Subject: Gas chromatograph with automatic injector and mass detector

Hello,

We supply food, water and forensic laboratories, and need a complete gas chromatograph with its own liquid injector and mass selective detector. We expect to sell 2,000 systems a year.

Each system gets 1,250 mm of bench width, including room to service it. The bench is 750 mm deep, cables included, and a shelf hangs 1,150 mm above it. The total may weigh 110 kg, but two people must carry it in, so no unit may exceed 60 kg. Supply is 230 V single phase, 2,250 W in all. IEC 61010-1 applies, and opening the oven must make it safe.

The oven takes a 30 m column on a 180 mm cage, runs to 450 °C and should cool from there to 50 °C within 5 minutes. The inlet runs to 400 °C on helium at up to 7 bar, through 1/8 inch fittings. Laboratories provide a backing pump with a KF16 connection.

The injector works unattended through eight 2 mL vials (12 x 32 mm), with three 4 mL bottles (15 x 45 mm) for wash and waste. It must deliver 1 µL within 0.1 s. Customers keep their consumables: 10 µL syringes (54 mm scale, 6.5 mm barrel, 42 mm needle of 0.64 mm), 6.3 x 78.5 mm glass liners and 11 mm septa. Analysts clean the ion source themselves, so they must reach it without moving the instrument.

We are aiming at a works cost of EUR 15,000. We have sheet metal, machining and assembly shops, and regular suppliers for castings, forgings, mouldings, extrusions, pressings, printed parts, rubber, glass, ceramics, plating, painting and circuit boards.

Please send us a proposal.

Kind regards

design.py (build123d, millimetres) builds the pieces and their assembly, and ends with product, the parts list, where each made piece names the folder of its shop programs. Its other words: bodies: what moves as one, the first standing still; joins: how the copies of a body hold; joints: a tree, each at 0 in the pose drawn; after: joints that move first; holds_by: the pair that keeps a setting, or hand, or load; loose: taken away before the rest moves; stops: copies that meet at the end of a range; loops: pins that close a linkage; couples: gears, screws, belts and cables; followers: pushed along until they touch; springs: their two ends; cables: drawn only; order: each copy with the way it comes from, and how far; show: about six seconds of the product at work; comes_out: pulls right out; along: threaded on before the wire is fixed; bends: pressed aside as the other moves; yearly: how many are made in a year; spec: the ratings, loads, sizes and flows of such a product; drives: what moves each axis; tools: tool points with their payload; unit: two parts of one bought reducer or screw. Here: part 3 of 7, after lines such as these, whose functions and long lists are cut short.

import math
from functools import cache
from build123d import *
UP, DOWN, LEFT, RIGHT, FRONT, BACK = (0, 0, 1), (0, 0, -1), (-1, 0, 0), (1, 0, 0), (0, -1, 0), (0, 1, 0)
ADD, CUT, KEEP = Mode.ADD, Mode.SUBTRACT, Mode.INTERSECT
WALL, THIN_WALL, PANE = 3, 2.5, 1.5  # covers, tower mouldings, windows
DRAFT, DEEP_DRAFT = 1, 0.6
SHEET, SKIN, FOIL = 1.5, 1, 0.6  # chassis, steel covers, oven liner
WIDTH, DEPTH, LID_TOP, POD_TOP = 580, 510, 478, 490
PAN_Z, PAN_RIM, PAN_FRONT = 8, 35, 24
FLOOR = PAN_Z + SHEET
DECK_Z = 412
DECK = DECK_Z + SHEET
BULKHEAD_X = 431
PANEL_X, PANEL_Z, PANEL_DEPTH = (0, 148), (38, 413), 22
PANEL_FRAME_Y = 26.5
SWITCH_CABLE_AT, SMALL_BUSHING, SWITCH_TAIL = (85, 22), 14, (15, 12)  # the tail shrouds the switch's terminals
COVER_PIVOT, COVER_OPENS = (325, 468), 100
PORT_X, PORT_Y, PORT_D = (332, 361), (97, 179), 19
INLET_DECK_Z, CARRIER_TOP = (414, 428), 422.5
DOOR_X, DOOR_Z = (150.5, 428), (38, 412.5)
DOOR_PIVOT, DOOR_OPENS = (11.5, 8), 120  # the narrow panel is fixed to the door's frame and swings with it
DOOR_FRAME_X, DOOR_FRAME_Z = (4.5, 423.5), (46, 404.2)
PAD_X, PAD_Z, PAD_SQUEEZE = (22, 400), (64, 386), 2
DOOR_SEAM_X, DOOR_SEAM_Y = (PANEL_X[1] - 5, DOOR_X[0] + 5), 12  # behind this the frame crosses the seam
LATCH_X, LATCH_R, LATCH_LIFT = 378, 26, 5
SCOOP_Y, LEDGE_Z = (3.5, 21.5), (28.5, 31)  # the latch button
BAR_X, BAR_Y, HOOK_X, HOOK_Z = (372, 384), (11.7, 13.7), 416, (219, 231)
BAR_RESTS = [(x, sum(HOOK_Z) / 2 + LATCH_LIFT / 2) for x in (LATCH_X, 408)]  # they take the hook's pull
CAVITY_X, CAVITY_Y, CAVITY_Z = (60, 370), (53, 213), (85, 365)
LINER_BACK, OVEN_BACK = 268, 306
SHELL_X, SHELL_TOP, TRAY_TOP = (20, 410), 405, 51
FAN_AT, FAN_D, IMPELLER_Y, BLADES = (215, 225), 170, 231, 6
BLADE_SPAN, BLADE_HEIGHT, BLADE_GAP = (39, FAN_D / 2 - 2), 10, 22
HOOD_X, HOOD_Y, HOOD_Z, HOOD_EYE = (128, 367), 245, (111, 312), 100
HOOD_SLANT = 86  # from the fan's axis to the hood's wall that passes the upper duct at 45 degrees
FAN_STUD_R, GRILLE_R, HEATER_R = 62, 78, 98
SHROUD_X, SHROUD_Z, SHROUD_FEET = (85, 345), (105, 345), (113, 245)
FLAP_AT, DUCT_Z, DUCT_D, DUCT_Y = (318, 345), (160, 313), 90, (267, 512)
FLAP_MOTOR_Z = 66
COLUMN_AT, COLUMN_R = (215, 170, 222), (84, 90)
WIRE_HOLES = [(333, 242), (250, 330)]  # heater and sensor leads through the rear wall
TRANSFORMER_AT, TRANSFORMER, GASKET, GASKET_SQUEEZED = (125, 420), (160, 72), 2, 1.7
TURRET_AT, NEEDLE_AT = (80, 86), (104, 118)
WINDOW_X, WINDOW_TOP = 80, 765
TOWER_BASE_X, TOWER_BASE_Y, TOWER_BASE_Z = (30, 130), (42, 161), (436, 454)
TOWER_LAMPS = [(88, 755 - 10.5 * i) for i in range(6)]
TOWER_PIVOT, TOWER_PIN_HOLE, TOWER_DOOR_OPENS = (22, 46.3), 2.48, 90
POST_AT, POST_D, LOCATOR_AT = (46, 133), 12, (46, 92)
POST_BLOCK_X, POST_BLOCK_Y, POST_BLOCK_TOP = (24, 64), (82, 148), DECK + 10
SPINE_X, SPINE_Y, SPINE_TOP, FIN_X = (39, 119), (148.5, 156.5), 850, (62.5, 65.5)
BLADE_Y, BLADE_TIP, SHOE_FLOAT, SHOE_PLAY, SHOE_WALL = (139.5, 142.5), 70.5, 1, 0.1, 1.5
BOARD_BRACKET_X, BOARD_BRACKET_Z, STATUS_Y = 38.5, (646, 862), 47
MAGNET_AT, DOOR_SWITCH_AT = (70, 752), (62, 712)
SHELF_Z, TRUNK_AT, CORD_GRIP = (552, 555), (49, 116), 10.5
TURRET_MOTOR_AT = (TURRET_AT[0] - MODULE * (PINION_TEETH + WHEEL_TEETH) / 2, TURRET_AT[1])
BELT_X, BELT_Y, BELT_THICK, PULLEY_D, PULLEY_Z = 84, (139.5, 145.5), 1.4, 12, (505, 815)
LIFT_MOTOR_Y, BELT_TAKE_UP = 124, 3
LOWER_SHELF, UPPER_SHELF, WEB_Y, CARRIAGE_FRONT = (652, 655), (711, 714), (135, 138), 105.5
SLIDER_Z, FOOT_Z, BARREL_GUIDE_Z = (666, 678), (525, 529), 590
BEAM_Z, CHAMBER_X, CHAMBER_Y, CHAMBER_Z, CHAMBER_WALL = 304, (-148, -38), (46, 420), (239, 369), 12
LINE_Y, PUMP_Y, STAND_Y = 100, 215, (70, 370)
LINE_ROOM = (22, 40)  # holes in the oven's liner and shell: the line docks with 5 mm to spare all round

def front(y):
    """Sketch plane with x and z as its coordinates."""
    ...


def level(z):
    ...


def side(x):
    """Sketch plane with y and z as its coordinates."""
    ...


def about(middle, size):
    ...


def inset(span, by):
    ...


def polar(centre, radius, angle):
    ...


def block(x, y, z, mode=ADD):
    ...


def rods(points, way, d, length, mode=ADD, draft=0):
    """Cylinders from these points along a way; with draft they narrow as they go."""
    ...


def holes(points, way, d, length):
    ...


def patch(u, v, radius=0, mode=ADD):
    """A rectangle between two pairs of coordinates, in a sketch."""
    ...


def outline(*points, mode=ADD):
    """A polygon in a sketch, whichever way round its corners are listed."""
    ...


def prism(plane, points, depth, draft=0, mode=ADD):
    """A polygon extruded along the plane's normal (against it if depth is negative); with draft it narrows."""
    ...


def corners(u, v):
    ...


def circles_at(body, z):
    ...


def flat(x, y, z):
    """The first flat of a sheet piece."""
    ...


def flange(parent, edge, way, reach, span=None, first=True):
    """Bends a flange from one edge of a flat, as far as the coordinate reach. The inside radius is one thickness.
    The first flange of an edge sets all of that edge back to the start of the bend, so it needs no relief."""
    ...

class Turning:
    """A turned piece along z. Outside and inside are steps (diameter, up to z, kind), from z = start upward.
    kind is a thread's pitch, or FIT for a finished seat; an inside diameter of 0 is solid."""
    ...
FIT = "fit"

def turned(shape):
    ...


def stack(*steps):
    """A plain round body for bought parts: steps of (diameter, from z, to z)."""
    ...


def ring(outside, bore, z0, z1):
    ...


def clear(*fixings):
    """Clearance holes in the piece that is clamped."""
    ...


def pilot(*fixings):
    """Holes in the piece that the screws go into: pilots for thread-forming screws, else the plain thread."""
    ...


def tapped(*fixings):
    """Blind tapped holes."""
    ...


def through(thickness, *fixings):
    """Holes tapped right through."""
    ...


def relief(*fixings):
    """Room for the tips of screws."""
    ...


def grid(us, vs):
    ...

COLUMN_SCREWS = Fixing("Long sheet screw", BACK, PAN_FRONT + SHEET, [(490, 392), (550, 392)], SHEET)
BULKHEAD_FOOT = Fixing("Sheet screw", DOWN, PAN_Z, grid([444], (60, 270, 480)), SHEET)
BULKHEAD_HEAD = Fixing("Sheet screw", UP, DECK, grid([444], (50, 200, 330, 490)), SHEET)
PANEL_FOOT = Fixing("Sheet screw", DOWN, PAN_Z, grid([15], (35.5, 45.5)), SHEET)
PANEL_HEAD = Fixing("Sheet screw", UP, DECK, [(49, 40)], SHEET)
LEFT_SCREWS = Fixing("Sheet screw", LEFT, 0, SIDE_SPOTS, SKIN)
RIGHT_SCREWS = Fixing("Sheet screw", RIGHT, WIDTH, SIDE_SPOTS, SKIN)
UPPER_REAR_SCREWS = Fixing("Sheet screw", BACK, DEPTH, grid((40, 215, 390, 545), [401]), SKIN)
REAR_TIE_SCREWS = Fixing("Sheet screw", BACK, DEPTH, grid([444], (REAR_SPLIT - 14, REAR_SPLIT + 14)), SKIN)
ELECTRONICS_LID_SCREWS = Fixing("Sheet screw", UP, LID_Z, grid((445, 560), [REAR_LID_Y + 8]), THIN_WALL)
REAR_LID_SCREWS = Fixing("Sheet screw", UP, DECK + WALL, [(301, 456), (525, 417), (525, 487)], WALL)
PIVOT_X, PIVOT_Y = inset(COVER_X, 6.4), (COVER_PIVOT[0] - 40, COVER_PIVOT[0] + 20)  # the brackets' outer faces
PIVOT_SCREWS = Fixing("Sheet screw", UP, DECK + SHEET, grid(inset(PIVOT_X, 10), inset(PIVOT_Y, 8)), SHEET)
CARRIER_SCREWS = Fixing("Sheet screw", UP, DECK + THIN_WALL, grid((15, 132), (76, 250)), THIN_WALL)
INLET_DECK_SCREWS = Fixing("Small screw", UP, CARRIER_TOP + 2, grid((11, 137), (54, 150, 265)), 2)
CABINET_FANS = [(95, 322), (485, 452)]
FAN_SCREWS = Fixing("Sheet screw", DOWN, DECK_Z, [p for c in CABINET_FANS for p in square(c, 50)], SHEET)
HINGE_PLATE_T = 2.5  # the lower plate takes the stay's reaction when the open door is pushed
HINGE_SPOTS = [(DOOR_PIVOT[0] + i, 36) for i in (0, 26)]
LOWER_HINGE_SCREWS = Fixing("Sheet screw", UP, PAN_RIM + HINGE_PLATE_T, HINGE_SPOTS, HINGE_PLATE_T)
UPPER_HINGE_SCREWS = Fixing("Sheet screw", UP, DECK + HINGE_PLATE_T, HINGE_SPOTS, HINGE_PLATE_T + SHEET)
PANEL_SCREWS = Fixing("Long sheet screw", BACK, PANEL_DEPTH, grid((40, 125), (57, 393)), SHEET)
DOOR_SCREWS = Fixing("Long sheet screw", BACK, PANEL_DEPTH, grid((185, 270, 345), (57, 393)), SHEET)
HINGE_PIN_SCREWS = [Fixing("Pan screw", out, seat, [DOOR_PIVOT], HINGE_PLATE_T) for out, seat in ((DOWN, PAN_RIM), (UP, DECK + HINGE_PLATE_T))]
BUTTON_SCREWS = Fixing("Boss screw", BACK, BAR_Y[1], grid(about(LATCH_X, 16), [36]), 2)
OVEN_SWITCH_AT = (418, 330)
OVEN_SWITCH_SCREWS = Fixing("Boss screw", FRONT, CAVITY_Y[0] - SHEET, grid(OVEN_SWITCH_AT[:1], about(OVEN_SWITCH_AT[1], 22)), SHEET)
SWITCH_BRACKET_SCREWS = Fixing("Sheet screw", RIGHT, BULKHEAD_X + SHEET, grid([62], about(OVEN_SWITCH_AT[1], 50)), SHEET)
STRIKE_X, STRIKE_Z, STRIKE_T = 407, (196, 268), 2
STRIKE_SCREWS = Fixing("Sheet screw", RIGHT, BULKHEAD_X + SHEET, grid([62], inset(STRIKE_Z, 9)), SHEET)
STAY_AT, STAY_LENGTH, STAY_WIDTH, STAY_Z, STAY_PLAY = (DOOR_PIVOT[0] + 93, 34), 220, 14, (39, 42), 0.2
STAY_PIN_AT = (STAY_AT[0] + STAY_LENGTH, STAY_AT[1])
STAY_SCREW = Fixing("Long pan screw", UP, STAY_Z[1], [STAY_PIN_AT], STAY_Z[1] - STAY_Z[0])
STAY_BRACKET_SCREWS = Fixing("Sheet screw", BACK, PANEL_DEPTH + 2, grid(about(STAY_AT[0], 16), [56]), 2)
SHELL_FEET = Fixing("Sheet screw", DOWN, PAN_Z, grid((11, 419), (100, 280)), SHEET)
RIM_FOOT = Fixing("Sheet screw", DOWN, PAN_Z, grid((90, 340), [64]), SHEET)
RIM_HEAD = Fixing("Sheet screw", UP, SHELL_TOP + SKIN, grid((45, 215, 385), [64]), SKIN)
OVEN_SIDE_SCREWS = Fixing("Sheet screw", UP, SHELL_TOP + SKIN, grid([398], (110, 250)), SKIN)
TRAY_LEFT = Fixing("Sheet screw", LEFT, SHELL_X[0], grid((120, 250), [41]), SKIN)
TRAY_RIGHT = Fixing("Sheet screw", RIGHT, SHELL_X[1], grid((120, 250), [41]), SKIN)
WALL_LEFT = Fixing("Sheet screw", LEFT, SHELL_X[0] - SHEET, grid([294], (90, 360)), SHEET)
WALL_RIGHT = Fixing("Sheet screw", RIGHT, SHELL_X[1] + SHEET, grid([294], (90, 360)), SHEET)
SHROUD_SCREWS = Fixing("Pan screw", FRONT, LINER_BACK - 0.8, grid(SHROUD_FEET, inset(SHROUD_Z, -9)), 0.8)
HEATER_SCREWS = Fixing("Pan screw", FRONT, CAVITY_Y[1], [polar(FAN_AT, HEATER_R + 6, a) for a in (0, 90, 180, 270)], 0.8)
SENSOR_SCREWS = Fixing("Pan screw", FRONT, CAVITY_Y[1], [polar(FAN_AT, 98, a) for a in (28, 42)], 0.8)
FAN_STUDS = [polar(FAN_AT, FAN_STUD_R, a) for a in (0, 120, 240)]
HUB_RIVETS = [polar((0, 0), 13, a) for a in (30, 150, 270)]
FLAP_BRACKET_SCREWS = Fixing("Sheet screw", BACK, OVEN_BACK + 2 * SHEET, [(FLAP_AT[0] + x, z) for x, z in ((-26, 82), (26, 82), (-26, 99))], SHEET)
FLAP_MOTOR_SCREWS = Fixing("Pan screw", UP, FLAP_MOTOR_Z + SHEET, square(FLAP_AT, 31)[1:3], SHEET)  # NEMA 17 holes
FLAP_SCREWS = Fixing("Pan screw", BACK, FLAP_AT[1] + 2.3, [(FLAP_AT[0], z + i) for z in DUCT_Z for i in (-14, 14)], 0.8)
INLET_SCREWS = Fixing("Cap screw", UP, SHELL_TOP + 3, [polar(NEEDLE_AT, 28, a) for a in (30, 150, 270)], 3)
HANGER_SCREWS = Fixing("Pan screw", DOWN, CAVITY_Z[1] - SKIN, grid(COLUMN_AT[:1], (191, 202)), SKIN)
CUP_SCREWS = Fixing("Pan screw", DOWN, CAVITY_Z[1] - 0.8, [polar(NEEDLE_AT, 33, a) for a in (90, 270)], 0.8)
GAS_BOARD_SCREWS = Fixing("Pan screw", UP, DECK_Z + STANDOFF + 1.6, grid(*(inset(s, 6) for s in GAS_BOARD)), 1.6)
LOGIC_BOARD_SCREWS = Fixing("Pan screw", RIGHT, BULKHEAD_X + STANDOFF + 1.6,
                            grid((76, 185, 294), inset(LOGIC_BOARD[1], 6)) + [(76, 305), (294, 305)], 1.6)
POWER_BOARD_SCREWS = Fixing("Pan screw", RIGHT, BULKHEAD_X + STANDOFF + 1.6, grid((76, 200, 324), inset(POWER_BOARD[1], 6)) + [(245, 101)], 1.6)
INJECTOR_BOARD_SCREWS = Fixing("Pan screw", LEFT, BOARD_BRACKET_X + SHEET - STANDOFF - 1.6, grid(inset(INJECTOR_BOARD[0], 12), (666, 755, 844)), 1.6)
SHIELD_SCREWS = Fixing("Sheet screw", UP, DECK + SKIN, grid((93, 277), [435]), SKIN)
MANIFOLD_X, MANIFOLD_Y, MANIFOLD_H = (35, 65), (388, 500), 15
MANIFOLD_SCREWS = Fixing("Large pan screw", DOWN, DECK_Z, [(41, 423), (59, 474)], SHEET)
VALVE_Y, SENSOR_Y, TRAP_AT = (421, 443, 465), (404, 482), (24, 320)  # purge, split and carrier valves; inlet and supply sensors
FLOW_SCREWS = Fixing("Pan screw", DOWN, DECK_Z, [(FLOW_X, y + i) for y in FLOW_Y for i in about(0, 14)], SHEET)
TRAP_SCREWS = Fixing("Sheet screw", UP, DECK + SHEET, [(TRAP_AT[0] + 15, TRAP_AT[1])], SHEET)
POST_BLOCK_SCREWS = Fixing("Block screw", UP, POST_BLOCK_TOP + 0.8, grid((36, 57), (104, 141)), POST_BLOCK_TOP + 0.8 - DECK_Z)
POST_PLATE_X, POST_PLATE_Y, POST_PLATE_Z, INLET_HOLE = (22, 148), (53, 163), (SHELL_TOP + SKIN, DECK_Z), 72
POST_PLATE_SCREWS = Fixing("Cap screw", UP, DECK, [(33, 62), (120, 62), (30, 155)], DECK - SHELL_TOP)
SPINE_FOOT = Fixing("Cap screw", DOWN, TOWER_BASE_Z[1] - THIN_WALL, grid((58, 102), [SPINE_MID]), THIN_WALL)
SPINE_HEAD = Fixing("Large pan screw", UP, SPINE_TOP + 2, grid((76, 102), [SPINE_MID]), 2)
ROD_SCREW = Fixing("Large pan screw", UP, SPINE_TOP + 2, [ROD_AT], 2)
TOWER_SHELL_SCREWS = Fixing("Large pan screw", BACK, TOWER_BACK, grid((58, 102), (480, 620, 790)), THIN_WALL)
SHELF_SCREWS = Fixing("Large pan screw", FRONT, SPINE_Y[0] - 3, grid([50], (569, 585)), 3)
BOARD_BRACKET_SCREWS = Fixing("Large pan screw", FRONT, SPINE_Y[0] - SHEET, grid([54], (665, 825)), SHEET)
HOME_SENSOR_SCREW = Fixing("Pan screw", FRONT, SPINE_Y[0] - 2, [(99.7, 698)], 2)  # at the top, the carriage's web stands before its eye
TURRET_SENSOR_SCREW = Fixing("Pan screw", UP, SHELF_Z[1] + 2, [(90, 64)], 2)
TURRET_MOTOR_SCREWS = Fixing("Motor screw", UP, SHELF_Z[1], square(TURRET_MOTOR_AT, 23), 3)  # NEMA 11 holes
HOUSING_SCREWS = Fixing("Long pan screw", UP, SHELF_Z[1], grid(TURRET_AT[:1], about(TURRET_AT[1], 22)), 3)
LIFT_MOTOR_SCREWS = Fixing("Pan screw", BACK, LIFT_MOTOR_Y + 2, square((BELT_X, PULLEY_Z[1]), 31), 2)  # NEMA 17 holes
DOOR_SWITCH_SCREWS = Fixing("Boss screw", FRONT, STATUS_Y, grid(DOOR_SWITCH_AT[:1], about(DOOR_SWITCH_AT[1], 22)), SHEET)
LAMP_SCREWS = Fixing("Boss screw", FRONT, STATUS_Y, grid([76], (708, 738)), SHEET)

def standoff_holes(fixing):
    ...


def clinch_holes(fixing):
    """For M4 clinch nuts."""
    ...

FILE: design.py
BULKHEAD_GROMMETS, GROMMET_D = [(385, 70), (385, 240), (385, 370)], 36


def make_bulkhead():
    with BuildPart() as bulkhead:
        web = flat((BULKHEAD_X, BULKHEAD_X + SHEET), (28, DEPTH - SKIN), (FLOOR, DECK_Z))
        flange(web, DOWN, RIGHT, BULKHEAD_X + 22, (32, 503))
        flange(web, UP, RIGHT, BULKHEAD_X + 22, (32, 503))
        flange(web, BACK, RIGHT, BULKHEAD_X + 22, (40, 388))
        pilot(BULKHEAD_FOOT, BULKHEAD_HEAD, REAR_TIE_SCREWS)
        clear(SWITCH_BRACKET_SCREWS, STRIKE_SCREWS)
        standoff_holes(LOGIC_BOARD_SCREWS)
        standoff_holes(POWER_BOARD_SCREWS)
        holes([(BULKHEAD_X, *p) for p in BULKHEAD_GROMMETS], RIGHT, GROMMET_D, SHEET)
    return bulkhead.part


RIBBON_SLOT, RIBBON_SLOT_SIZE = (485, 385), (60, 20)


def make_top_deck():
    with BuildPart() as deck:
        top = flat((SKIN, WIDTH - SKIN), (PAN_FRONT, DEPTH - SKIN), (DECK_Z, DECK))
        for edge in (LEFT, RIGHT, BACK):
            flange(top, edge, DOWN, DECK - 22)
        flange(top, FRONT, DOWN, DECK - 30, (470, WIDTH - 16))
        block((0, DOOR_PIVOT[0] + 15), (PAN_FRONT, PANEL_FRAME_Y + 0.5), (DECK_Z, DECK), CUT)  # room for the door's heel
        clear(BULKHEAD_HEAD, PANEL_HEAD, UPPER_HINGE_SCREWS, COLUMN_SCREWS, FAN_SCREWS, MANIFOLD_SCREWS, FLOW_SCREWS)
        pilot(LEFT_SCREWS, RIGHT_SCREWS, UPPER_REAR_SCREWS, ELECTRONICS_LID_SCREWS, REAR_LID_SCREWS,
              PIVOT_SCREWS, CARRIER_SCREWS, SHIELD_SCREWS, TRAP_SCREWS)
        standoff_holes(GAS_BOARD_SCREWS)
        clear(POST_BLOCK_SCREWS, POST_PLATE_SCREWS)
        with BuildSketch(level(DECK_Z)):
            with Locations(NEEDLE_AT):
                Circle(INLET_HOLE / 2)
            with Locations(*CABINET_FANS):
                Circle(28)
            with Locations(*[(sum(PORT_X) / 2, y) for y in PORT_Y]):  # places for top detectors
                Circle(25)
            with Locations(RIBBON_SLOT):
                SlotOverall(*RIBBON_SLOT_SIZE)
        extrude(amount=SHEET, mode=CUT)
    return deck.part


def make_panel_frame():
    """The corner post behind the narrow panel: it carries the deck and the door's upper hinge."""
    ends = (PANEL_FRAME_Y + 4, CAVITY_Y[0] - 2)
    with BuildPart() as frame:
        web = flat((3, 3 + SHEET), (PANEL_FRAME_Y, ends[1]), (FLOOR, DECK_Z))
        flange(web, FRONT, RIGHT, PAD_X[0] - 4, (45, 400))
        flange(web, DOWN, RIGHT, 24, ends)
        flange(web, UP, RIGHT, 56, ends)
        pilot(PANEL_FOOT, PANEL_HEAD, UPPER_HINGE_SCREWS)
        relief(LEFT_SCREWS)
    return frame.part


def make_switch_bracket():
    """Holds the oven's door switch on the cool bulkhead, with an air gap to the rim all round."""
    x, z = OVEN_SWITCH_AT
    with BuildPart() as bracket:
        leg = flat((BULKHEAD_X - SHEET, BULKHEAD_X), (CAVITY_Y[0] - SHEET, 69), about(z, 62))
        flange(leg, FRONT, LEFT, x - 6.5, about(z, 34))
        holes([(x, CAVITY_Y[0], z)], FRONT, 6, SHEET)
        clear(OVEN_SWITCH_SCREWS)
        pilot(SWITCH_BRACKET_SCREWS)
    return bracket.part


def make_latch_strike():
    """Leads the hook's pull into the bulkhead."""
    with BuildPart() as strike:
        leg = flat((BULKHEAD_X - STRIKE_T, BULKHEAD_X), (CAVITY_Y[0] - STRIKE_T, 70), STRIKE_Z)
        flange(leg, FRONT, LEFT, STRIKE_X, STRIKE_Z)
        with BuildSketch(front(CAVITY_Y[0])):
            patch(about(HOOK_X + 0.5, 8), (HOOK_Z[0] - 0.1, HOOK_Z[1] + 15), 1)
        extrude(amount=STRIKE_T, mode=CUT)
        pilot(STRIKE_SCREWS)
    return strike.part


def pivot_bracket(face, inward):
    """The open cover's tail lies flat on the upright's rear edge."""
    x = tuple(sorted((face, face + 20 * inward[0])))
    lean = 90 - COVER_OPENS
    stop = [polar(polar(COVER_PIVOT, LID_TOP - WALL - COVER_PIVOT[1], lean), along, lean - 90) for along in (12, 35)]
    with BuildPart() as bracket:
        foot = flat(x, PIVOT_Y, (DECK, DECK + SHEET))
        upright = flange(foot, (-inward[0], 0, 0), UP, DECK + 12, PIVOT_Y)
        with BuildSketch(side(upright[0][0])):
            outline((PIVOT_Y[0], DECK + 12), (PIVOT_Y[1], DECK + 12), *stop[::-1], polar(COVER_PIVOT, 6.4, lean), polar(COVER_PIVOT, 6.4, 145))
            with Locations(COVER_PIVOT):
                Circle(6.5)
                Circle(5.4 / 2, mode=CUT)
        extrude(amount=SHEET)
        clear(PIVOT_SCREWS)
    return bracket.part


def make_left_pivot_bracket():
    return pivot_bracket(PIVOT_X[0], RIGHT)


def make_right_pivot_bracket():
    return pivot_bracket(PIVOT_X[1], LEFT)


def make_inlet_carrier():
    with BuildPart() as carrier:
        block((4, 144), (30, 276), (DECK, DECK + THIN_WALL))
        for x in (40, 58, 76, 94, 112):  # channels for tubes and wires
            prism(level(DECK + THIN_WALL), corners(about(x, 1.6), (165, 272)), 6, DRAFT)
        for x in (5.5, 142.5):
            prism(level(DECK + THIN_WALL), corners(about(x, 1.6), (160 if x > 100 else 48, 258)), 5, DRAFT)
        rods([(*p, DECK + THIN_WALL) for p in INLET_DECK_SCREWS.spots], UP, 6.4, CARRIER_TOP - DECK - THIN_WALL, draft=DRAFT)
        pilot(INLET_DECK_SCREWS)
        clear(CARRIER_SCREWS)
        holes([(*NEEDLE_AT, DECK)], UP, INLET_HOLE, THIN_WALL)
        holes(POST_PLATE_SCREWS.points(), UP, 9, THIN_WALL)
        block((0, PANEL_HEAD.spots[0][0] + 7), (0, 47), (DECK, DECK + THIN_WALL), CUT)  # the door's hinge
        block(inset(POST_BLOCK_X, -1.5), inset(POST_BLOCK_Y, -1.5), (DECK, DECK + THIN_WALL), CUT)
    return carrier.part


def make_pneumatics_shield():
    with BuildPart() as shield:
        top = flat((101, 269), (383, 487), (452, 453))
        for edge, reach in ((LEFT, 85), (RIGHT, 285)):
            leg = flange(top, edge, DOWN, DECK, top[1])
            flange(leg, DOWN, edge, reach, top[1])
        clear(SHIELD_SCREWS)
    return shield.part

MANIFOLD_MID = sum(MANIFOLD_X) / 2
GALLERY_Z = DECK + 7
GAS_PORTS = [(MANIFOLD_MID, y, DECK + MANIFOLD_H) for y in (*VALVE_Y, *SENSOR_Y)]
GALLERIES = [((MANIFOLD_MID, MANIFOLD_Y[1], GALLERY_Z), FRONT, 40),  # from the supply, past its sensor, to the carrier valve
             ((MANIFOLD_MID, MANIFOLD_Y[0], GALLERY_Z), BACK, 38),  # from the inlet's purge tube, past the inlet's sensor, to the purge valve
             ((MANIFOLD_X[0], VALVE_Y[1], GALLERY_Z), RIGHT, 18)]  # from the trap to the split valve
PORT_TAP, FITTING_TAP = (7.8, 10), (9.5, 11.5)  # depths of thread and drill
PORT_STEM, PORT_SEAT = 6.5, (8.6, 1.2)  # the seat takes an O-ring 5 x 1.5


def make_gas_manifold():
    with BuildPart() as manifold:
        block(MANIFOLD_X, MANIFOLD_Y, (DECK, DECK + MANIFOLD_H))
        holes(GAS_PORTS, DOWN, *PORT_SEAT)
        holes(GAS_PORTS, DOWN, 5, PORT_TAP[0])
        holes(GAS_PORTS, DOWN, 4.2, PORT_TAP[1])
        for point, way, depth in GALLERIES:
            for d, deep in ((4, depth), (8, FITTING_TAP[0]), (7, FITTING_TAP[1])):
                holes([point], way, d, deep)
        tapped(MANIFOLD_SCREWS)
    return manifold.part


def make_transformer_plate():
    return ring(110, 9, 0, 2)


def make_transformer_gasket():
    return ring(150, 40, 0, GASKET)


SLEEVE = (14, 9, TRANSFORMER[1] + 2 * GASKET_SQUEEZED)  # outside, bore, length


def make_transformer_sleeve():
    return ring(*SLEEVE[:2], 0, SLEEVE[2])


# ---------------------------------------------------------------- Door and latch, all
def make_door_frame():
    with BuildPart() as frame:
        web = flat(DOOR_FRAME_X, (PANEL_DEPTH - SHEET, PANEL_DEPTH), DOOR_FRAME_Z)
        for edge in (UP, DOWN):
            flange(web, edge, FRONT, WALL + 0.6, (web[0][0], web[0][1] - 4))
        flange(web, RIGHT, FRONT, BAR_Y[0] + 0.6)
        block(inset(DOOR_SEAM_X, -0.5), (0, DOOR_SEAM_Y + 0.5), (sum(DOOR_Z) / 2, DOOR_Z[1]), CUT)
        clear(DOOR_SCREWS, PANEL_SCREWS)
        pilot(STAY_BRACKET_SCREWS)
        holes([(x, PANEL_DEPTH, z) for x, z in BAR_RESTS], FRONT, 4.2, SHEET)
        holes([(*DOOR_PIVOT, DOOR_Z[0])], UP, 4.2, DOOR_Z[1] - DOOR_Z[0])
        block(inset(BAR_X, -0.2), (0, BAR_Y[1] + 0.2), (40, 50), CUT)
        block(about(LATCH_X, 4.4), (0, BAR_Y[1] + 0.2), (400, 410), CUT)
        block(about(HOOK_X, 4), (15, 25), (HOOK_Z[0] - 5, HOOK_Z[1] + 7), CUT)
    return frame.part


SPRING_SEAT = 372


def make_latch_bar():
    sill, catch = DOOR_FRAME_Z[0], CAVITY_Y[0] + 0.3
    with BuildPart() as bar:
        arm = flat((BAR_X[1], HOOK_X + 1), BAR_Y, HOOK_Z)
        flange(arm, RIGHT, BACK, catch, HOOK_Z)
        with BuildSketch(side(HOOK_X - 1)):  # the barb, with its lead-in
            outline((catch, HOOK_Z[1]), (catch, HOOK_Z[0] - 3.5), (catch + 2, HOOK_Z[0] - 3.5), (catch + 12, HOOK_Z[0] + 2), (catch + 12, HOOK_Z[1]))
        extrude(amount=2)
        with BuildSketch(front(BAR_Y[1])):
            patch(BAR_X, (DOOR_Z[0], SPRING_SEAT))
            patch(about(LATCH_X, 4), (SPRING_SEAT, DOOR_FRAME_Z[1] - 0.2))
            patch(about(LATCH_X, 26), (LEDGE_Z[1] + 1, sill - LATCH_LIFT))
            patch(about(LATCH_X, 20), (sill + SHEET, sill + 10))
        extrude(amount=2)
        clear(BUTTON_SCREWS)
    return bar.part


LATCH_SPRING = {"wire": 0.6, "outer": 6.6, "active_coils": 18, "free_length": 38, "fitted_length": round(DOOR_FRAME_Z[1] - SHEET - SPRING_SEAT, 1)}
# 4 to 7 N: it holds the vial down while the needle leaves its septum
FOOT_SPRING = {"wire": 0.5, "outer": 4.6, "active_coils": 100, "free_length": 175, "fitted_length": LOWER_SHELF[0] - FOOT_Z[1]}


def coil(spring):
    return ring(spring["outer"], spring["outer"] - 2 * spring["wire"], 0, spring["fitted_length"])


def make_latch_spring():
    return coil(LATCH_SPRING)


def make_hinge_plate():
    """Built round its pin."""
    nose, spots = 4.6, [(x - DOOR_PIVOT[0], y - DOOR_PIVOT[1]) for x, y in HINGE_SPOTS]
    with BuildPart() as plate:
        with BuildSketch():
            outline((-nose, 0), (0, -nose), (20, -nose), (32, 28), (32, 36), (-6, 36), (-6, 18))
            Circle(nose)
            Circle(HINGE_PIN_SCREWS[0].clearance / 2, mode=CUT)
            with Locations(*spots):
                Circle(LOWER_HINGE_SCREWS.clearance / 2, mode=CUT)
        extrude(amount=HINGE_PLATE_T)
    return plate.part


HINGE_PIN = Turning(0, [(7, 8.5), (4, 13, FIT)], [(3, 5, 0.5), (2.5, 7), (0, 13)])


def make_hinge_pin():
    return turned(HINGE_PIN)


STAY_PIN_D, STAY_PIN_Z = 6, PAN_RIM - 6
STAY_PIN = Turning(0, [(STAY_PIN_D, PAN_RIM - STAY_PIN_Z), (10, STAY_Z[0] - STAY_PIN_Z)], [(2.5, 3), (3, STAY_Z[0] - STAY_PIN_Z, 0.5)])
STAY_SHOULDER = (5.5, 2.5)  # DIN 923 M4


def stay_pin_x(opened):
    """Where the stay's pin stands in its slot when the door is opened so far."""
    arm = Vector(STAY_AT) - Vector(DOOR_PIVOT)
    eye = Vector(DOOR_PIVOT) + arm.rotate(Axis.Z, -opened)
    return eye.X + math.sqrt(STAY_LENGTH ** 2 - (STAY_AT[1] - eye.Y) ** 2)


def make_stay_pin():
    return turned(STAY_PIN)


def make_door_stay():
    with BuildPart() as stay:
        with BuildSketch(level(STAY_Z[0])):
            two_eyes(STAY_AT, STAY_PIN_AT, STAY_WIDTH / 2)
            with Locations(STAY_AT):
                Circle(2, mode=CUT)
        extrude(amount=STAY_Z[1] - STAY_Z[0])
        clear(STAY_SCREW)
    return stay.part


def make_stay_bracket():
    under = STAY_Z[1] + STAY_PLAY
    with BuildPart() as bracket:
        leg = flat(about(STAY_AT[0], 28), (PANEL_DEPTH, STAY_BRACKET_SCREWS.seat), (under, PAD_Z[0] - 1.5))
        flange(leg, DOWN, BACK, STAY_AT[1] + 8, leg[0])
        holes([(*STAY_AT, under)], UP, STAY_SHOULDER[0] + 0.3, 2)
        clear(STAY_BRACKET_SCREWS)
    return bracket.part


# ---------------------------------------------------------------- Oven, all
# At 450 C the liner's holes move up to 0.9 against what the cool rear wall carries; the insulation behind them shuts the gaps.
GROWTH, SHAFT_HOLE, WIRE_HOLE = 2, 9, 10
LINER_Z, SHELL_Y = inset(CAVITY_Z, -10), (CAVITY_Y[0] + 1.2, OVEN_BACK - 1.7)


def make_oven_rim():
    with BuildPart() as rim:
        web = flat((8, DOOR_X[1]), (CAVITY_Y[0] - SKIN, CAVITY_Y[0]), (FLOOR, SHELL_TOP + SKIN))
        flange(web, DOWN, BACK, 72, (30, 400))
        flange(web, UP, BACK, 72, (26, 404))
        with BuildSketch(front(CAVITY_Y[0])):
            patch(CAVITY_X, CAVITY_Z, 1)
            patch((STRIKE_X - 1.5, DOOR_X[1] + 2), inset(STRIKE_Z, -1.5), 1)  # clear of the latch's strike
            patch((OVEN_SWITCH_AT[0] - 8.5, DOOR_X[1] + 2), about(OVEN_SWITCH_AT[1], 40), 1)  # clear of the switch's bracket
            with Locations(SWITCH_CABLE_AT):
                Circle(SMALL_BUSHING / 2)
        extrude(amount=SKIN, mode=CUT)
        clear(RIM_HEAD, POST_PLATE_SCREWS)
        pilot(RIM_FOOT)
    return rim.part


def weld_nut_holes(*fixings, d=4.5, depth=FOIL):
    for f in fixings:
        holes(f.points(f.grip), f.inward, d, depth)


def rear_openings(y, length, duct, shaft, wires):
    holes([(FLAP_AT[0], y, z) for z in DUCT_Z], BACK, duct, length)
    holes([(FAN_AT[0], y, FAN_AT[1])], BACK, shaft, length)
    holes([(x, y, z) for x, z in WIRE_HOLES], BACK, wires, length)


def make_oven_liner():
    with BuildPart() as liner:
        back = flat(inset(CAVITY_X, -FOIL), (LINER_BACK, LINER_BACK + FOIL), LINER_Z)
        for edge, reach in ((LEFT, CAVITY_X[0] - 12), (RIGHT, CAVITY_X[1] + 12)):
            wall = flange(back, edge, FRONT, CAVITY_Y[0], LINER_Z)
            flange(wall, FRONT, edge, reach, LINER_Z)
        rear_openings(LINER_BACK, FOIL, *(d + 2 * GROWTH for d in (DUCT_D, SHAFT_HOLE, WIRE_HOLE)))
        weld_nut_holes(SHROUD_SCREWS)
        holes([(CAVITY_X[0], LINE_Y, BEAM_Z)], LEFT, LINE_ROOM[0], FOIL)
        holes([(CAVITY_X[0] - FOIL, y, z) for y, z in grid((130, 165), (170, 205, 240))], RIGHT, 10, CAVITY_X[1])  # spare ports, shut by the insulation
    return liner.part


def liner_tray(z, way):
    tray = flat(CAVITY_X, (CAVITY_Y[0], LINER_BACK), z)
    for edge in (LEFT, RIGHT, FRONT, BACK):
        flange(tray, edge, way, LINER_Z[way == UP])


def make_oven_roof():
    with BuildPart() as roof:
        liner_tray((CAVITY_Z[1], CAVITY_Z[1] + FOIL), UP)
        holes([(*NEEDLE_AT, CAVITY_Z[1])], UP, 38, FOIL)
        holes([(sum(PORT_X) / 2, y, CAVITY_Z[1]) for y in PORT_Y], UP, 20, FOIL)
        weld_nut_holes(CUP_SCREWS, HANGER_SCREWS)
    return roof.part


def make_oven_floor():
    with BuildPart() as floor:
        liner_tray((CAVITY_Z[0] - FOIL, CAVITY_Z[0]), DOWN)
    return floor.part


def make_oven_shell():
    with BuildPart() as shell:
        top = flat((SHELL_X[0], SHELL_X[1] - 2.5), SHELL_Y, (SHELL_TOP - SKIN, SHELL_TOP))
        leg = flange(top, LEFT, DOWN, FLOOR, SHELL_Y)
        flange(leg, DOWN, LEFT, SHELL_X[0] - 15.5, SHELL_Y)
        clear(TRAY_LEFT)
        pilot(SHELL_FEET, RIM_HEAD, WALL_LEFT, OVEN_SIDE_SCREWS)
        holes([(*NEEDLE_AT, SHELL_TOP)], DOWN, 38, SKIN)
        clinch_holes(INLET_SCREWS)
        clinch_holes(POST_PLATE_SCREWS)
        relief(POST_BLOCK_SCREWS)
        holes([(SHELL_X[0], LINE_Y, BEAM_Z)], RIGHT, LINE_ROOM[1], SKIN)
    return shell.part


def make_oven_side():
    with BuildPart() as cover:
        wall = flat((SHELL_X[1] - SKIN, SHELL_X[1]), SHELL_Y, (FLOOR, SHELL_TOP + SKIN))
        flange(wall, UP, LEFT, SHELL_X[1] - 20, (76, SHELL_Y[1]))
        flange(wall, DOWN, RIGHT, SHELL_X[1] + 15.5, SHELL_Y)
        clear(TRAY_RIGHT, OVEN_SIDE_SCREWS)
        pilot(SHELL_FEET, WALL_RIGHT)
    return cover.part


def make_oven_tray():
    with BuildPart() as tray:
        top = flat(inset(SHELL_X, SKIN), (CAVITY_Y[0] + 1.5, OVEN_BACK), (TRAY_TOP - SKIN, TRAY_TOP))
        for edge in (LEFT, RIGHT):
            flange(top, edge, DOWN, FLOOR, (60, 300))
        pilot(TRAY_LEFT, TRAY_RIGHT)
    return tray.part


def make_oven_rear_wall():
    with BuildPart() as wall:
        web = flat(inset(SHELL_X, -SHEET), (OVEN_BACK, OVEN_BACK + SHEET), (45, SHELL_TOP))
        for edge in (LEFT, RIGHT):
            flange(web, edge, FRONT, OVEN_BACK - 21, (55, 400))
        rear_openings(OVEN_BACK, SHEET, DUCT_D + 0.2, SHAFT_HOLE, WIRE_HOLE)
        clear(WALL_LEFT, WALL_RIGHT)
        pilot(FLAP_BRACKET_SCREWS)
        holes([(x, OVEN_BACK, z) for x, z in FAN_STUDS], BACK, 4, SHEET)
    return wall.part


def hood_slant(u):
    """Where the hood's slanted wall crosses this x or z."""
    return sum(FAN_AT) + HOOD_SLANT * math.sqrt(2) - u


def make_intake_hood():
    """With the flaps open it leads room air from the lower duct to the fan's eye; the upper duct lets the hot air out.
    Its lid covers the impeller's rear blades to their tips."""
    y, corner, blunt = (HOOD_Y, HOOD_Y + FOIL), 2, 1  # the walls end so far before the corners
    slant = inset((HOOD_SLANT - (HOOD_X[1] - FAN_AT[0]) * math.sqrt(2), (HOOD_Z[1] - FAN_AT[1]) * math.sqrt(2) - HOOD_SLANT), blunt)
    with BuildPart() as wall:
        flange(flat((HOOD_SLANT - 5, HOOD_SLANT), y, slant), RIGHT, BACK, LINER_BACK, slant)
    with BuildPart() as hood:
        lid = flat(HOOD_X, y, HOOD_Z)
        for edge, span in ((LEFT, HOOD_Z), (DOWN, HOOD_X), (RIGHT, (HOOD_Z[0], hood_slant(HOOD_X[1]))), (UP, (HOOD_X[0], hood_slant(HOOD_Z[1])))):
            flange(lid, edge, BACK, LINER_BACK, inset(span, corner))
        with Locations(Pos(FAN_AT[0], 0, FAN_AT[1]) * Rot(0, -45, 0)):
            block((HOOD_SLANT - 2 * FOIL, 3 * HOOD_SLANT), y, inset(slant, -2 * corner), CUT)
            add(wall.part)
        holes([(FAN_AT[0], HOOD_Y, FAN_AT[1])], BACK, HOOD_EYE, FOIL)
    return hood.part


def make_shroud():
    """Its slotted skirts let the hot air out all round, and keep fingers from the heater."""
    y, pitch, slot, side_slot, gap = CAVITY_Y[1], 11, (27, 8), (22, 8), 3
    with BuildPart() as shroud:
        web = flat(SHROUD_X, (y, y + 0.8), SHROUD_Z)
        for edge in (LEFT, RIGHT):
            flange(web, edge, BACK, LINER_BACK - gap)
        for edge, reach in ((DOWN, SHROUD_Z[0] - 16), (UP, SHROUD_Z[1] + 16)):
            skirt = flange(web, edge, BACK, LINER_BACK)
            for x in SHROUD_FEET:
                flange(skirt, BACK, edge, reach, about(x, 16), x == SHROUD_FEET[0])
        block((SHROUD_X[1] - 0.8, SHROUD_X[1]), (HOOD_Y - gap, LINER_BACK), (SHROUD_Z[0], hood_slant(SHROUD_X[1]) + 2 * gap), CUT)
        block((FLAP_AT[0] - DUCT_D / 2, SHROUD_X[1]), (LINER_BACK - gap, LINER_BACK), (SHROUD_Z[1] - 0.8, SHROUD_Z[1]), CUT)  # clears the upper duct
        with BuildSketch(side(SHROUD_X[0])):
            with Locations((y + 15.5, FAN_AT[1])), GridLocations(0, pitch, 1, 20):
                SlotOverall(*side_slot)
        extrude(amount=SHROUD_X[1] - SHROUD_X[0], mode=CUT)
        with BuildSketch(level(SHROUD_Z[0])):
            with Locations((FAN_AT[0], y + 18)), GridLocations(pitch, 0, 22, 1):
                SlotOverall(*slot, rotation=90)
        extrude(amount=SHROUD_Z[1] - SHROUD_Z[0], mode=CUT)
        cells = [(pitch * (i + k % 2 / 2), pitch * math.sqrt(0.75) * k) for i in range(-8, 9) for k in range(-8, 9)]
        with BuildSketch(front(y + 0.8)):
            with Locations(*[(FAN_AT[0] + u, FAN_AT[1] + v) for u, v in cells if math.hypot(u, v) < GRILLE_R - 4]):
                RegularPolygon(4.7, 6, major_radius=False, rotation=30)
        extrude(amount=0.8, mode=CUT)
        clear(SHROUD_SCREWS, HEATER_SCREWS, SENSOR_SCREWS)
    return shroud.part


IMPELLER_T, IMPELLER_BORE, RIVET_HOLE = 0.8, 8.4, 3.1
BLADE_WINDOW, WINDOW_CORNER = ((BLADE_SPAN[0] - 2, FAN_D / 2 + 1.5), about(0, BLADE_GAP + 4 * IMPELLER_T)), 1


def make_impeller():
    """A disc with two blades bent from each window: the front ones stir the oven, the rear ones draw from the hood.
    It turns clockwise as seen from the door, so that the windows too throw air forward."""
    t = IMPELLER_T
    root = about(0, BLADE_GAP + 6 * t)
    with BuildPart() as blades:
        flange(flat(BLADE_SPAN, (root[0], -BLADE_GAP / 2), (0, t)), BACK, UP, t + BLADE_HEIGHT, BLADE_SPAN)
        flange(flat(BLADE_SPAN, (BLADE_GAP / 2, root[1]), (0, t)), FRONT, DOWN, -BLADE_HEIGHT, BLADE_SPAN)
    with BuildSketch() as window:
        patch(*BLADE_WINDOW, WINDOW_CORNER)
    with BuildPart() as impeller:
        with BuildSketch():
            Circle(FAN_D / 2)
            with PolarLocations(0, BLADES):
                add(window.sketch, mode=CUT)
        extrude(amount=t)
        with PolarLocations(0, BLADES):
            add(blades.part)
        holes([(0, 0, 0)], UP, IMPELLER_BORE, t)
        holes([(*p, 0) for p in HUB_RIVETS], UP, RIVET_HOLE, t)
    return impeller.part


FAN_HUB, HUB_SCREW_Z = Turning(0, [(36, 3), (18, 14)], [(8, 14, FIT)]), 9


def make_fan_hub():
    with BuildPart() as hub:
        FAN_HUB.revolve()
        holes([(*p, 0) for p in HUB_RIVETS], UP, RIVET_HOLE, 3)
        holes([(0, 0, HUB_SCREW_Z)], RIGHT, 4, 10)
    return hub.part


DUCT_HOLE, DUCT_EDGE, FLAP_T, FLAP_BUSH = 9, 0.3, 0.8, (8.9, 6.2, 1, 6)
# Each flap shuts on two half shells, one before it and one behind, and carries a pad; the duct is lagged from the wall to behind the flap.
SEAT_BORE, SEAT_LENGTH, SEAT_GAP = 80, 40, 3.2
FLAP_PAD, LAGGING_D, LAGGING_BORE, LAGGING_Y = (74, 8), 114, DUCT_D - 2, (OVEN_BACK + 6, FLAP_AT[1] + 30)


def make_duct():
    with BuildPart() as duct:
        stack((DUCT_D, 0, DUCT_Y[1] - DUCT_Y[0]))
        holes([(0, 0, 0)], UP, DUCT_D - 2, DUCT_Y[1] - DUCT_Y[0])
        chamfer(circles_at(duct, DUCT_Y[1] - DUCT_Y[0]), DUCT_EDGE)  # its mouth stands out of the rear cover
        holes([(0, -DUCT_D / 2, FLAP_AT[1] - DUCT_Y[0])], BACK, DUCT_HOLE, DUCT_D)
    return duct.part


def make_flap():
    with BuildPart() as flap:
        stack((DUCT_D - 3.5, 0, FLAP_T))
        holes([(0, y, 0) for y in about(0, 28)], UP, FLAP_SCREWS.clearance, FLAP_T)
    return flap.part


FLAP_SHAFT_Z, FLAP_FLAT = (84.5, 365), 1.5
FLAP_FLATS = [(FLAP_SHAFT_Z[0], 96), *[about(z, DUCT_D - 2.6) for z in DUCT_Z]]


def make_flap_shaft():
    with BuildPart() as shaft:
        stack((6, *FLAP_SHAFT_Z))
        for span in FLAP_FLATS:
            block((-3, 3), (FLAP_FLAT, 3), span, CUT)
        holes([(0, -3, z) for _, z in FLAP_SCREWS.spots], BACK, 3, 6)
    return shaft.part


COUPLING, COUPLING_Z, COUPLING_SCREWS = Turning(0, [(14, 24)], [(5, 12.5, FIT), (6.1, 24)]), 72, (6, 19)


def make_flap_coupling():
    with BuildPart() as coupling:
        COUPLING.revolve()
        holes([(0, 0, z) for z in COUPLING_SCREWS], BACK, 3, 8)
    return coupling.part


def make_flap_bracket():
    with BuildPart() as bracket:
        leg = flat(about(FLAP_AT[0], 70), (OVEN_BACK + SHEET, OVEN_BACK + 2 * SHEET), (FLAP_MOTOR_Z, 108))
        shelf = flange(leg, DOWN, BACK, FLAP_AT[1] + 22, leg[0])
        flange(shelf, BACK, UP, COUPLING_Z + 12, (FLAP_AT[0] + 1.5, FLAP_AT[0] + 17))  # the stop on which the stepper finds "shut"
        holes([(*FLAP_AT, FLAP_MOTOR_Z)], UP, 22.4, SHEET)
        clear(FLAP_BRACKET_SCREWS, FLAP_MOTOR_SCREWS)
    return bracket.part


HANGER_W = 12
HANGER_Z = COLUMN_AT[2] + round(math.sqrt(COLUMN_R[0] ** 2 - (HANGER_W / 2) ** 2), 2)


def make_column_hanger():
    x, y = about(COLUMN_AT[0], HANGER_W), COLUMN_AT[1]
    with BuildPart() as hanger:
        seat = flat(x, (y - 14, y + 14), (HANGER_Z - SKIN, HANGER_Z))
        flange(seat, FRONT, UP, HANGER_Z + 8, x)
        strap = flange(seat, BACK, UP, CAVITY_Z[1], x)
        flange(strap, UP, BACK, y + 38, x)
        clear(HANGER_SCREWS)
    return hanger.part


# ---------------------------------------------------------------- Inlet, all
INLET_Z, BLOCK_Z, VENT_Z = 339, (19, 62), 63.8  # the gold seal's face; above it, the heater block and the split vent
SEAL_RING = (8.8, 7.8, 0.6)  # outside, bore, height: its chamfer leaves a land of 0.2, which bites into the gold seal
INLET_BODY = Turning(0, [(SEAL_RING[0], SEAL_RING[2]), (10.2, 3), (12, BLOCK_Z[0], 1), (12, BLOCK_Z[1]), (16, 69, FIT), (16, 76, 1)],
                     [SEAL_RING[1:], (6.6, 74.8), (10, 76)])
# The head is low, so that the needle's tip goes 21.5 into the liner and 5 into the heater block.
TOP_INSERT = Turning(0, [(14.6, 3), (12, 8.5), (12, 12.5, 1)], [(6.6, 3.5), (2, 12.5)])
INSERT_NUT = Turning(0, [(24, 10)], [(16, 5, 1), (15, 8), (12.4, 10)], 0.6)  # knurled: fingers turn it
SEPTUM_NUT = Turning(0, [(18, 9)], [(12, 4, 1), (11, 6.5), (1.5, 9)], 0.5)  # for an 11 mm septum
INSERT_Z = INLET_Z + INLET_BODY.end
SEPTUM_Z = INSERT_Z + TOP_INSERT.end
HEATER_BLOCK = Turning(0, [(36, BLOCK_Z[1] - BLOCK_Z[0])], [(12.1, BLOCK_Z[1] - BLOCK_Z[0])])
BLOCK_TOP = INLET_Z + BLOCK_Z[1]
RETAINING_NUT = Turning(0, [(18.5, 6)], [(12, 6, 1)], 0.9)
REDUCING_NUT = Turning(0, [(8, 7, 1), (6.6, 9), (18.5, 23)], [(4.6, 12.2), (11, 16.5), (12, 23, 1)], 0.9)
# The gold seal's stem passes through the reducing nut and takes the ferrule, so the washer only carries thrust.
GOLD_SEAL = Turning(0, [(4.5, 15.2), (10.6, 17)], [(1.8, 14), (0.8, 17)], 0.1)
# The column nut's floor drives the ferrule into a cone of 60 degrees; drawn tight, the nut has 1.1 of travel left.
COLUMN_NUT = Turning(0, [(13.86, 13)], [(1, 3), (3.7, 3.8), (7, 5.3), (8, 13, 1)], 0.6)
FERRULE_D, FERRULE_Z, FERRULE_SEAT, SEAT_ANGLE = 3.6, (3, 4.6), 3.2, 60
SEAT_SLOPE = 2 * math.tan(math.radians(SEAT_ANGLE / 2))  # diameter over length
SEAT_IN_NUT = FERRULE_Z[1] + (FERRULE_D - FERRULE_SEAT) / SEAT_SLOPE
BLOCK_POCKETS = [((11.5, 0), 6.5, 34), ((-11.5, 0), 3.2, 25)]  # cartridge heater and sensor
TUBE_PORTS = [((0, 6, 6.2), FRONT), ((6, 0, 7.2), LEFT)]  # carrier gas in, septum purge out; both between the two nuts
CARRIER_Z, PURGE_Z = (INSERT_Z + point[2] for point, _ in TUBE_PORTS)
INSERT_PIN_AT, INSERT_PIN_HOLE = (-6.2, 0), 1.1  # the pin keeps the insert from turning with its nut
CUT_OUT_AT = polar((0, 0), 25, 330)


def ferrule_seat(z, way):
    rods([(0, 0, z)], way, FERRULE_SEAT, (FERRULE_SEAT - 1) / SEAT_SLOPE, CUT, SEAT_ANGLE / 2)


def hexagon_nut(shape, flats):
    with BuildPart() as nut:
        shape.revolve()
        with BuildSketch():
            RegularPolygon(flats / 2, 6, major_radius=False)
        extrude(amount=shape.end, mode=KEEP)
    return nut.part


def make_inlet_body():
    with BuildPart() as body:
        INLET_BODY.revolve()
        holes([(0, 0, VENT_Z)], BACK, 2, 9)  # split vent
        holes([(*INSERT_PIN_AT, INLET_BODY.end)], DOWN, INSERT_PIN_HOLE, 2.5)
    return body.part


def make_inlet_flange():
    with BuildPart() as plate:
        stack((68, 0, 3))
        holes([(0, 0, 0)], UP, 16.1, 3)
        holes([(x - NEEDLE_AT[0], y - NEEDLE_AT[1], 0) for x, y in INLET_SCREWS.spots], UP, INLET_SCREWS.clearance, 3)
        holes([(*polar((0, 0), 15.5, a), 0) for a in (0, 90, 180)], UP, 6, 3)
        holes([(*CUT_OUT_AT, 0)], UP, 4, 3)
    return plate.part


def make_top_insert():
    with BuildPart() as insert:
        TOP_INSERT.revolve()
        for point, way in TUBE_PORTS:
            holes([point], way, 1.6, 6)
        holes([(*INSERT_PIN_AT, 0)], UP, INSERT_PIN_HOLE, 2.5)
    return insert.part


def make_insert_nut():
    return turned(INSERT_NUT)


FUNNEL = 4.5


def make_septum_nut():
    with BuildPart() as nut:
        SEPTUM_NUT.revolve()
        with Locations((0, 0, SEPTUM_NUT.end)):  # leads the needle in
            CounterSinkHole(0.75, FUNNEL / 2, 2.5, 90)
    return nut.part


def make_heater_block():
    with BuildPart() as heater:
        HEATER_BLOCK.revolve()
        for spot, d, depth in BLOCK_POCKETS:
            holes([(*spot, HEATER_BLOCK.end)], DOWN, d, depth)
    return heater.part


def make_retaining_nut():
    return hexagon_nut(RETAINING_NUT, 16)


def make_reducing_nut():
    return hexagon_nut(REDUCING_NUT, 16)


SEAL_CHANNEL = (1.5, 0.3, 7)  # width, depth, length: lets the split flow pass under the liner


def make_gold_seal():
    with BuildPart() as seal:
        GOLD_SEAL.revolve()
        ferrule_seat(0, UP)
        with BuildSketch(level(GOLD_SEAL.end)):
            SlotOverall(SEAL_CHANNEL[2], SEAL_CHANNEL[0])
        extrude(amount=-SEAL_CHANNEL[1], mode=CUT)
    return seal.part


def make_inlet_washer():
    return ring(9.5, 5, 0, 1)


def make_column_nut():
    return hexagon_nut(COLUMN_NUT, 12)


CUP_R, CUP_HIGH, CUP_RIM, CUP_T, CUP_BEND, CUP_HOLE, CUP_RING = 25, 32, 39, 0.8, 3, 20, 8


def make_inlet_cup():
    with BuildPart() as cup:
        with BuildSketch(Plane.XZ) as section:
            outline((CUP_HOLE / 2, 0), (CUP_R, 0), (CUP_R, CUP_HIGH - CUP_T), (CUP_RIM, CUP_HIGH - CUP_T), (CUP_RIM, CUP_HIGH),
                    (CUP_R - CUP_T, CUP_HIGH), (CUP_R - CUP_T, CUP_T), (CUP_HOLE / 2, CUP_T))
            for r, z, radius in ((CUP_R, 0, CUP_BEND + CUP_T), (CUP_R - CUP_T, CUP_T, CUP_BEND),
                                 (CUP_R, CUP_HIGH - CUP_T, 2), (CUP_R - CUP_T, CUP_HIGH, 2 + CUP_T)):
                fillet(section.vertices().sort_by_distance((r, z))[0], radius)
        revolve(axis=Axis.Z)
        holes([(x - NEEDLE_AT[0], y - NEEDLE_AT[1], CUP_HIGH) for x, y in CUP_SCREWS.spots], DOWN, CUP_SCREWS.clearance, CUP_T)
    return cup.part


# ---------------------------------------------------------------- Injector mechanism, all
BLOCK_HOLE = 5.5  # the block shifts 0.75 each way under its washers, to set the needle over the inlet


def make_post_block():
    with BuildPart() as plate:
        block(POST_BLOCK_X, POST_BLOCK_Y, (DECK, POST_BLOCK_TOP))
        for spots, d in (([POST_AT], 8), ([LOCATOR_AT], 6), (POST_BLOCK_SCREWS.spots, BLOCK_HOLE)):
            holes([(*p, DECK) for p in spots], UP, d, POST_BLOCK_TOP - DECK)
    return plate.part


def make_post_plate():
    thick = POST_PLATE_Z[1] - POST_PLATE_Z[0]
    with BuildPart() as plate:
        with BuildSketch(level(POST_PLATE_Z[0])):
            patch(POST_PLATE_X, POST_PLATE_Y, 5)
            for spots, d in (([NEEDLE_AT], INLET_HOLE), (RIM_HEAD.spots[:1], 10), (CARRIER_SCREWS.spots[2:3], 7)):
                with Locations(*spots):
                    Circle(d / 2, mode=CUT)
        extrude(amount=thick)
        clear(POST_PLATE_SCREWS)
        through(thick, POST_BLOCK_SCREWS)
    return plate.part


# It guides the tower at two heights: in the base, and with its tip in the turret shelf.
POST_Z, TOMMY_HOLE = POST_BLOCK_TOP - 9.5, (4, 70)
MOUNTING_POST = Turning(0, [(8, 8, 1), (6.6, 9.5), (POST_D, SHELF_Z[0] - 2 - POST_Z, FIT), (6, SHELF_Z[1] + 2 - POST_Z, FIT)], edge=0.8)


def make_mounting_post():
    with BuildPart() as post:
        MOUNTING_POST.revolve()
        holes([(-POST_D / 2, 0, TOMMY_HOLE[1])], RIGHT, TOMMY_HOLE[0], POST_D)
    return post.part


SPINE_SECTION = [(SPINE_X[0], SPINE_Y[1]), (SPINE_X[0], SPINE_Y[0]), (FIN_X[0], SPINE_Y[0]), (FIN_X[0], BLADE_Y[0]), (BLADE_TIP, BLADE_Y[0]),
                 (BLADE_TIP, BLADE_Y[1]), (FIN_X[1], BLADE_Y[1]), (FIN_X[1], SPINE_Y[0]), (SPINE_X[1], SPINE_Y[0]), (SPINE_X[1], SPINE_Y[1])]
SPINE_THROUGH = (TOWER_SHELL_SCREWS, SHELF_SCREWS, BOARD_BRACKET_SCREWS, HOME_SENSOR_SCREW)
IDLER_HOLE = (BELT_X, SPINE_Y[0], PULLEY_Z[0])
DRIVER_HOLES, DRIVER_HOLE = [(x, SPINE_Y[1], z) for x, z in LIFT_MOTOR_SCREWS.spots], 9  # to the lift motor's screws, with the belt on

def make_spine():
    with BuildPart() as spine:
        prism(level(TOWER_BASE_Z[1]), SPINE_SECTION, SPINE_TOP - TOWER_BASE_Z[1])
        tapped(SPINE_FOOT, SPINE_HEAD)
        through(SPINE_Y[1] - SPINE_Y[0], *SPINE_THROUGH)
        holes([IDLER_HOLE], BACK, 5, SPINE_Y[1] - SPINE_Y[0])
        holes(DRIVER_HOLES, FRONT, DRIVER_HOLE, SPINE_Y[1] - BLADE_Y[0])
    return spine.part


def make_head_bracket():
    with BuildPart() as bracket:
        top = flat((60, 121), (LIFT_MOTOR_Y, SPINE_Y[1]), (SPINE_TOP, SPINE_TOP + 2))
        flange(top, FRONT, DOWN, PULLEY_Z[1] - 23, about(BELT_X, 44))
        with BuildSketch(front(LIFT_MOTOR_Y + 2)):  # the motor slides up to tension the belt
            for spots, d in (([(BELT_X, PULLEY_Z[1])], 22.4), (LIFT_MOTOR_SCREWS.spots, 3.2)):
                with Locations(*spots):
                    SlotCenterToCenter(BELT_TAKE_UP, d, 90)
        extrude(amount=2, mode=CUT)
        clear(SPINE_HEAD, ROD_SCREW)
    return bracket.part


def make_board_bracket():
    half = 3.4
    with BuildPart() as bracket:
        web = flat((BOARD_BRACKET_X, BOARD_BRACKET_X + SHEET), (STATUS_Y, SPINE_Y[0]), BOARD_BRACKET_Z)
        flange(web, BACK, RIGHT, 62, (652, 840))
        flange(web, FRONT, RIGHT, 97, (689, WINDOW_TOP))  # carries the status lamps
        for edge in (UP, DOWN):
            z = flange(web, edge, LEFT, TOWER_PIVOT[0] - half, (62, 90))[2]
            block(about(TOWER_PIVOT[0], 2 * half), (TOWER_PIVOT[1], 62), z)
            rods([(*TOWER_PIVOT, z[0])], UP, 2 * half, SHEET)
            holes([(*TOWER_PIVOT, z[0])], UP, 2.7, SHEET)
        clear(BOARD_BRACKET_SCREWS, DOOR_SWITCH_SCREWS, LAMP_SCREWS)
        standoff_holes(INJECTOR_BOARD_SCREWS)
        holes([(x, STATUS_Y, z) for x, z in TOWER_LAMPS], BACK, 3.5, SHEET)
        holes([(DOOR_SWITCH_AT[0], STATUS_Y, DOOR_SWITCH_AT[1])], BACK, 6, SHEET)
        with BuildSketch(side(BOARD_BRACKET_X)):  # the board's sockets stand through these
            for z in ((678, 744), (766, 832)):
                patch((86, 128), z, 4)
        extrude(amount=SHEET, mode=CUT)
    return bracket.part


SHELF_NECK, POST_TIP_HOLE = (37, 61.5), 6.3


def make_turret_shelf():
    with BuildPart() as shelf:
        top = flat((SHELF_NECK[0], 96), (58, SPINE_Y[0]), SHELF_Z)
        flange(top, BACK, UP, 593, SHELF_NECK)
        block((SHELF_NECK[1], 100), (103, SPINE_Y[0]), SHELF_Z, CUT)
        for spot, d in ((TURRET_MOTOR_AT, 22.4), (TURRET_AT, 11), (TRUNK_AT, CORD_GRIP), (POST_AT, POST_TIP_HOLE)):
            holes([(*spot, SHELF_Z[0])], UP, d, 3)
        clear(SHELF_SCREWS, TURRET_MOTOR_SCREWS, HOUSING_SCREWS)
        pilot(TURRET_SENSOR_SCREW)
    return shelf.part


HOUSING, BEARING_D, BEARING_Z = (19, 30, 26), 13, (528, 547)
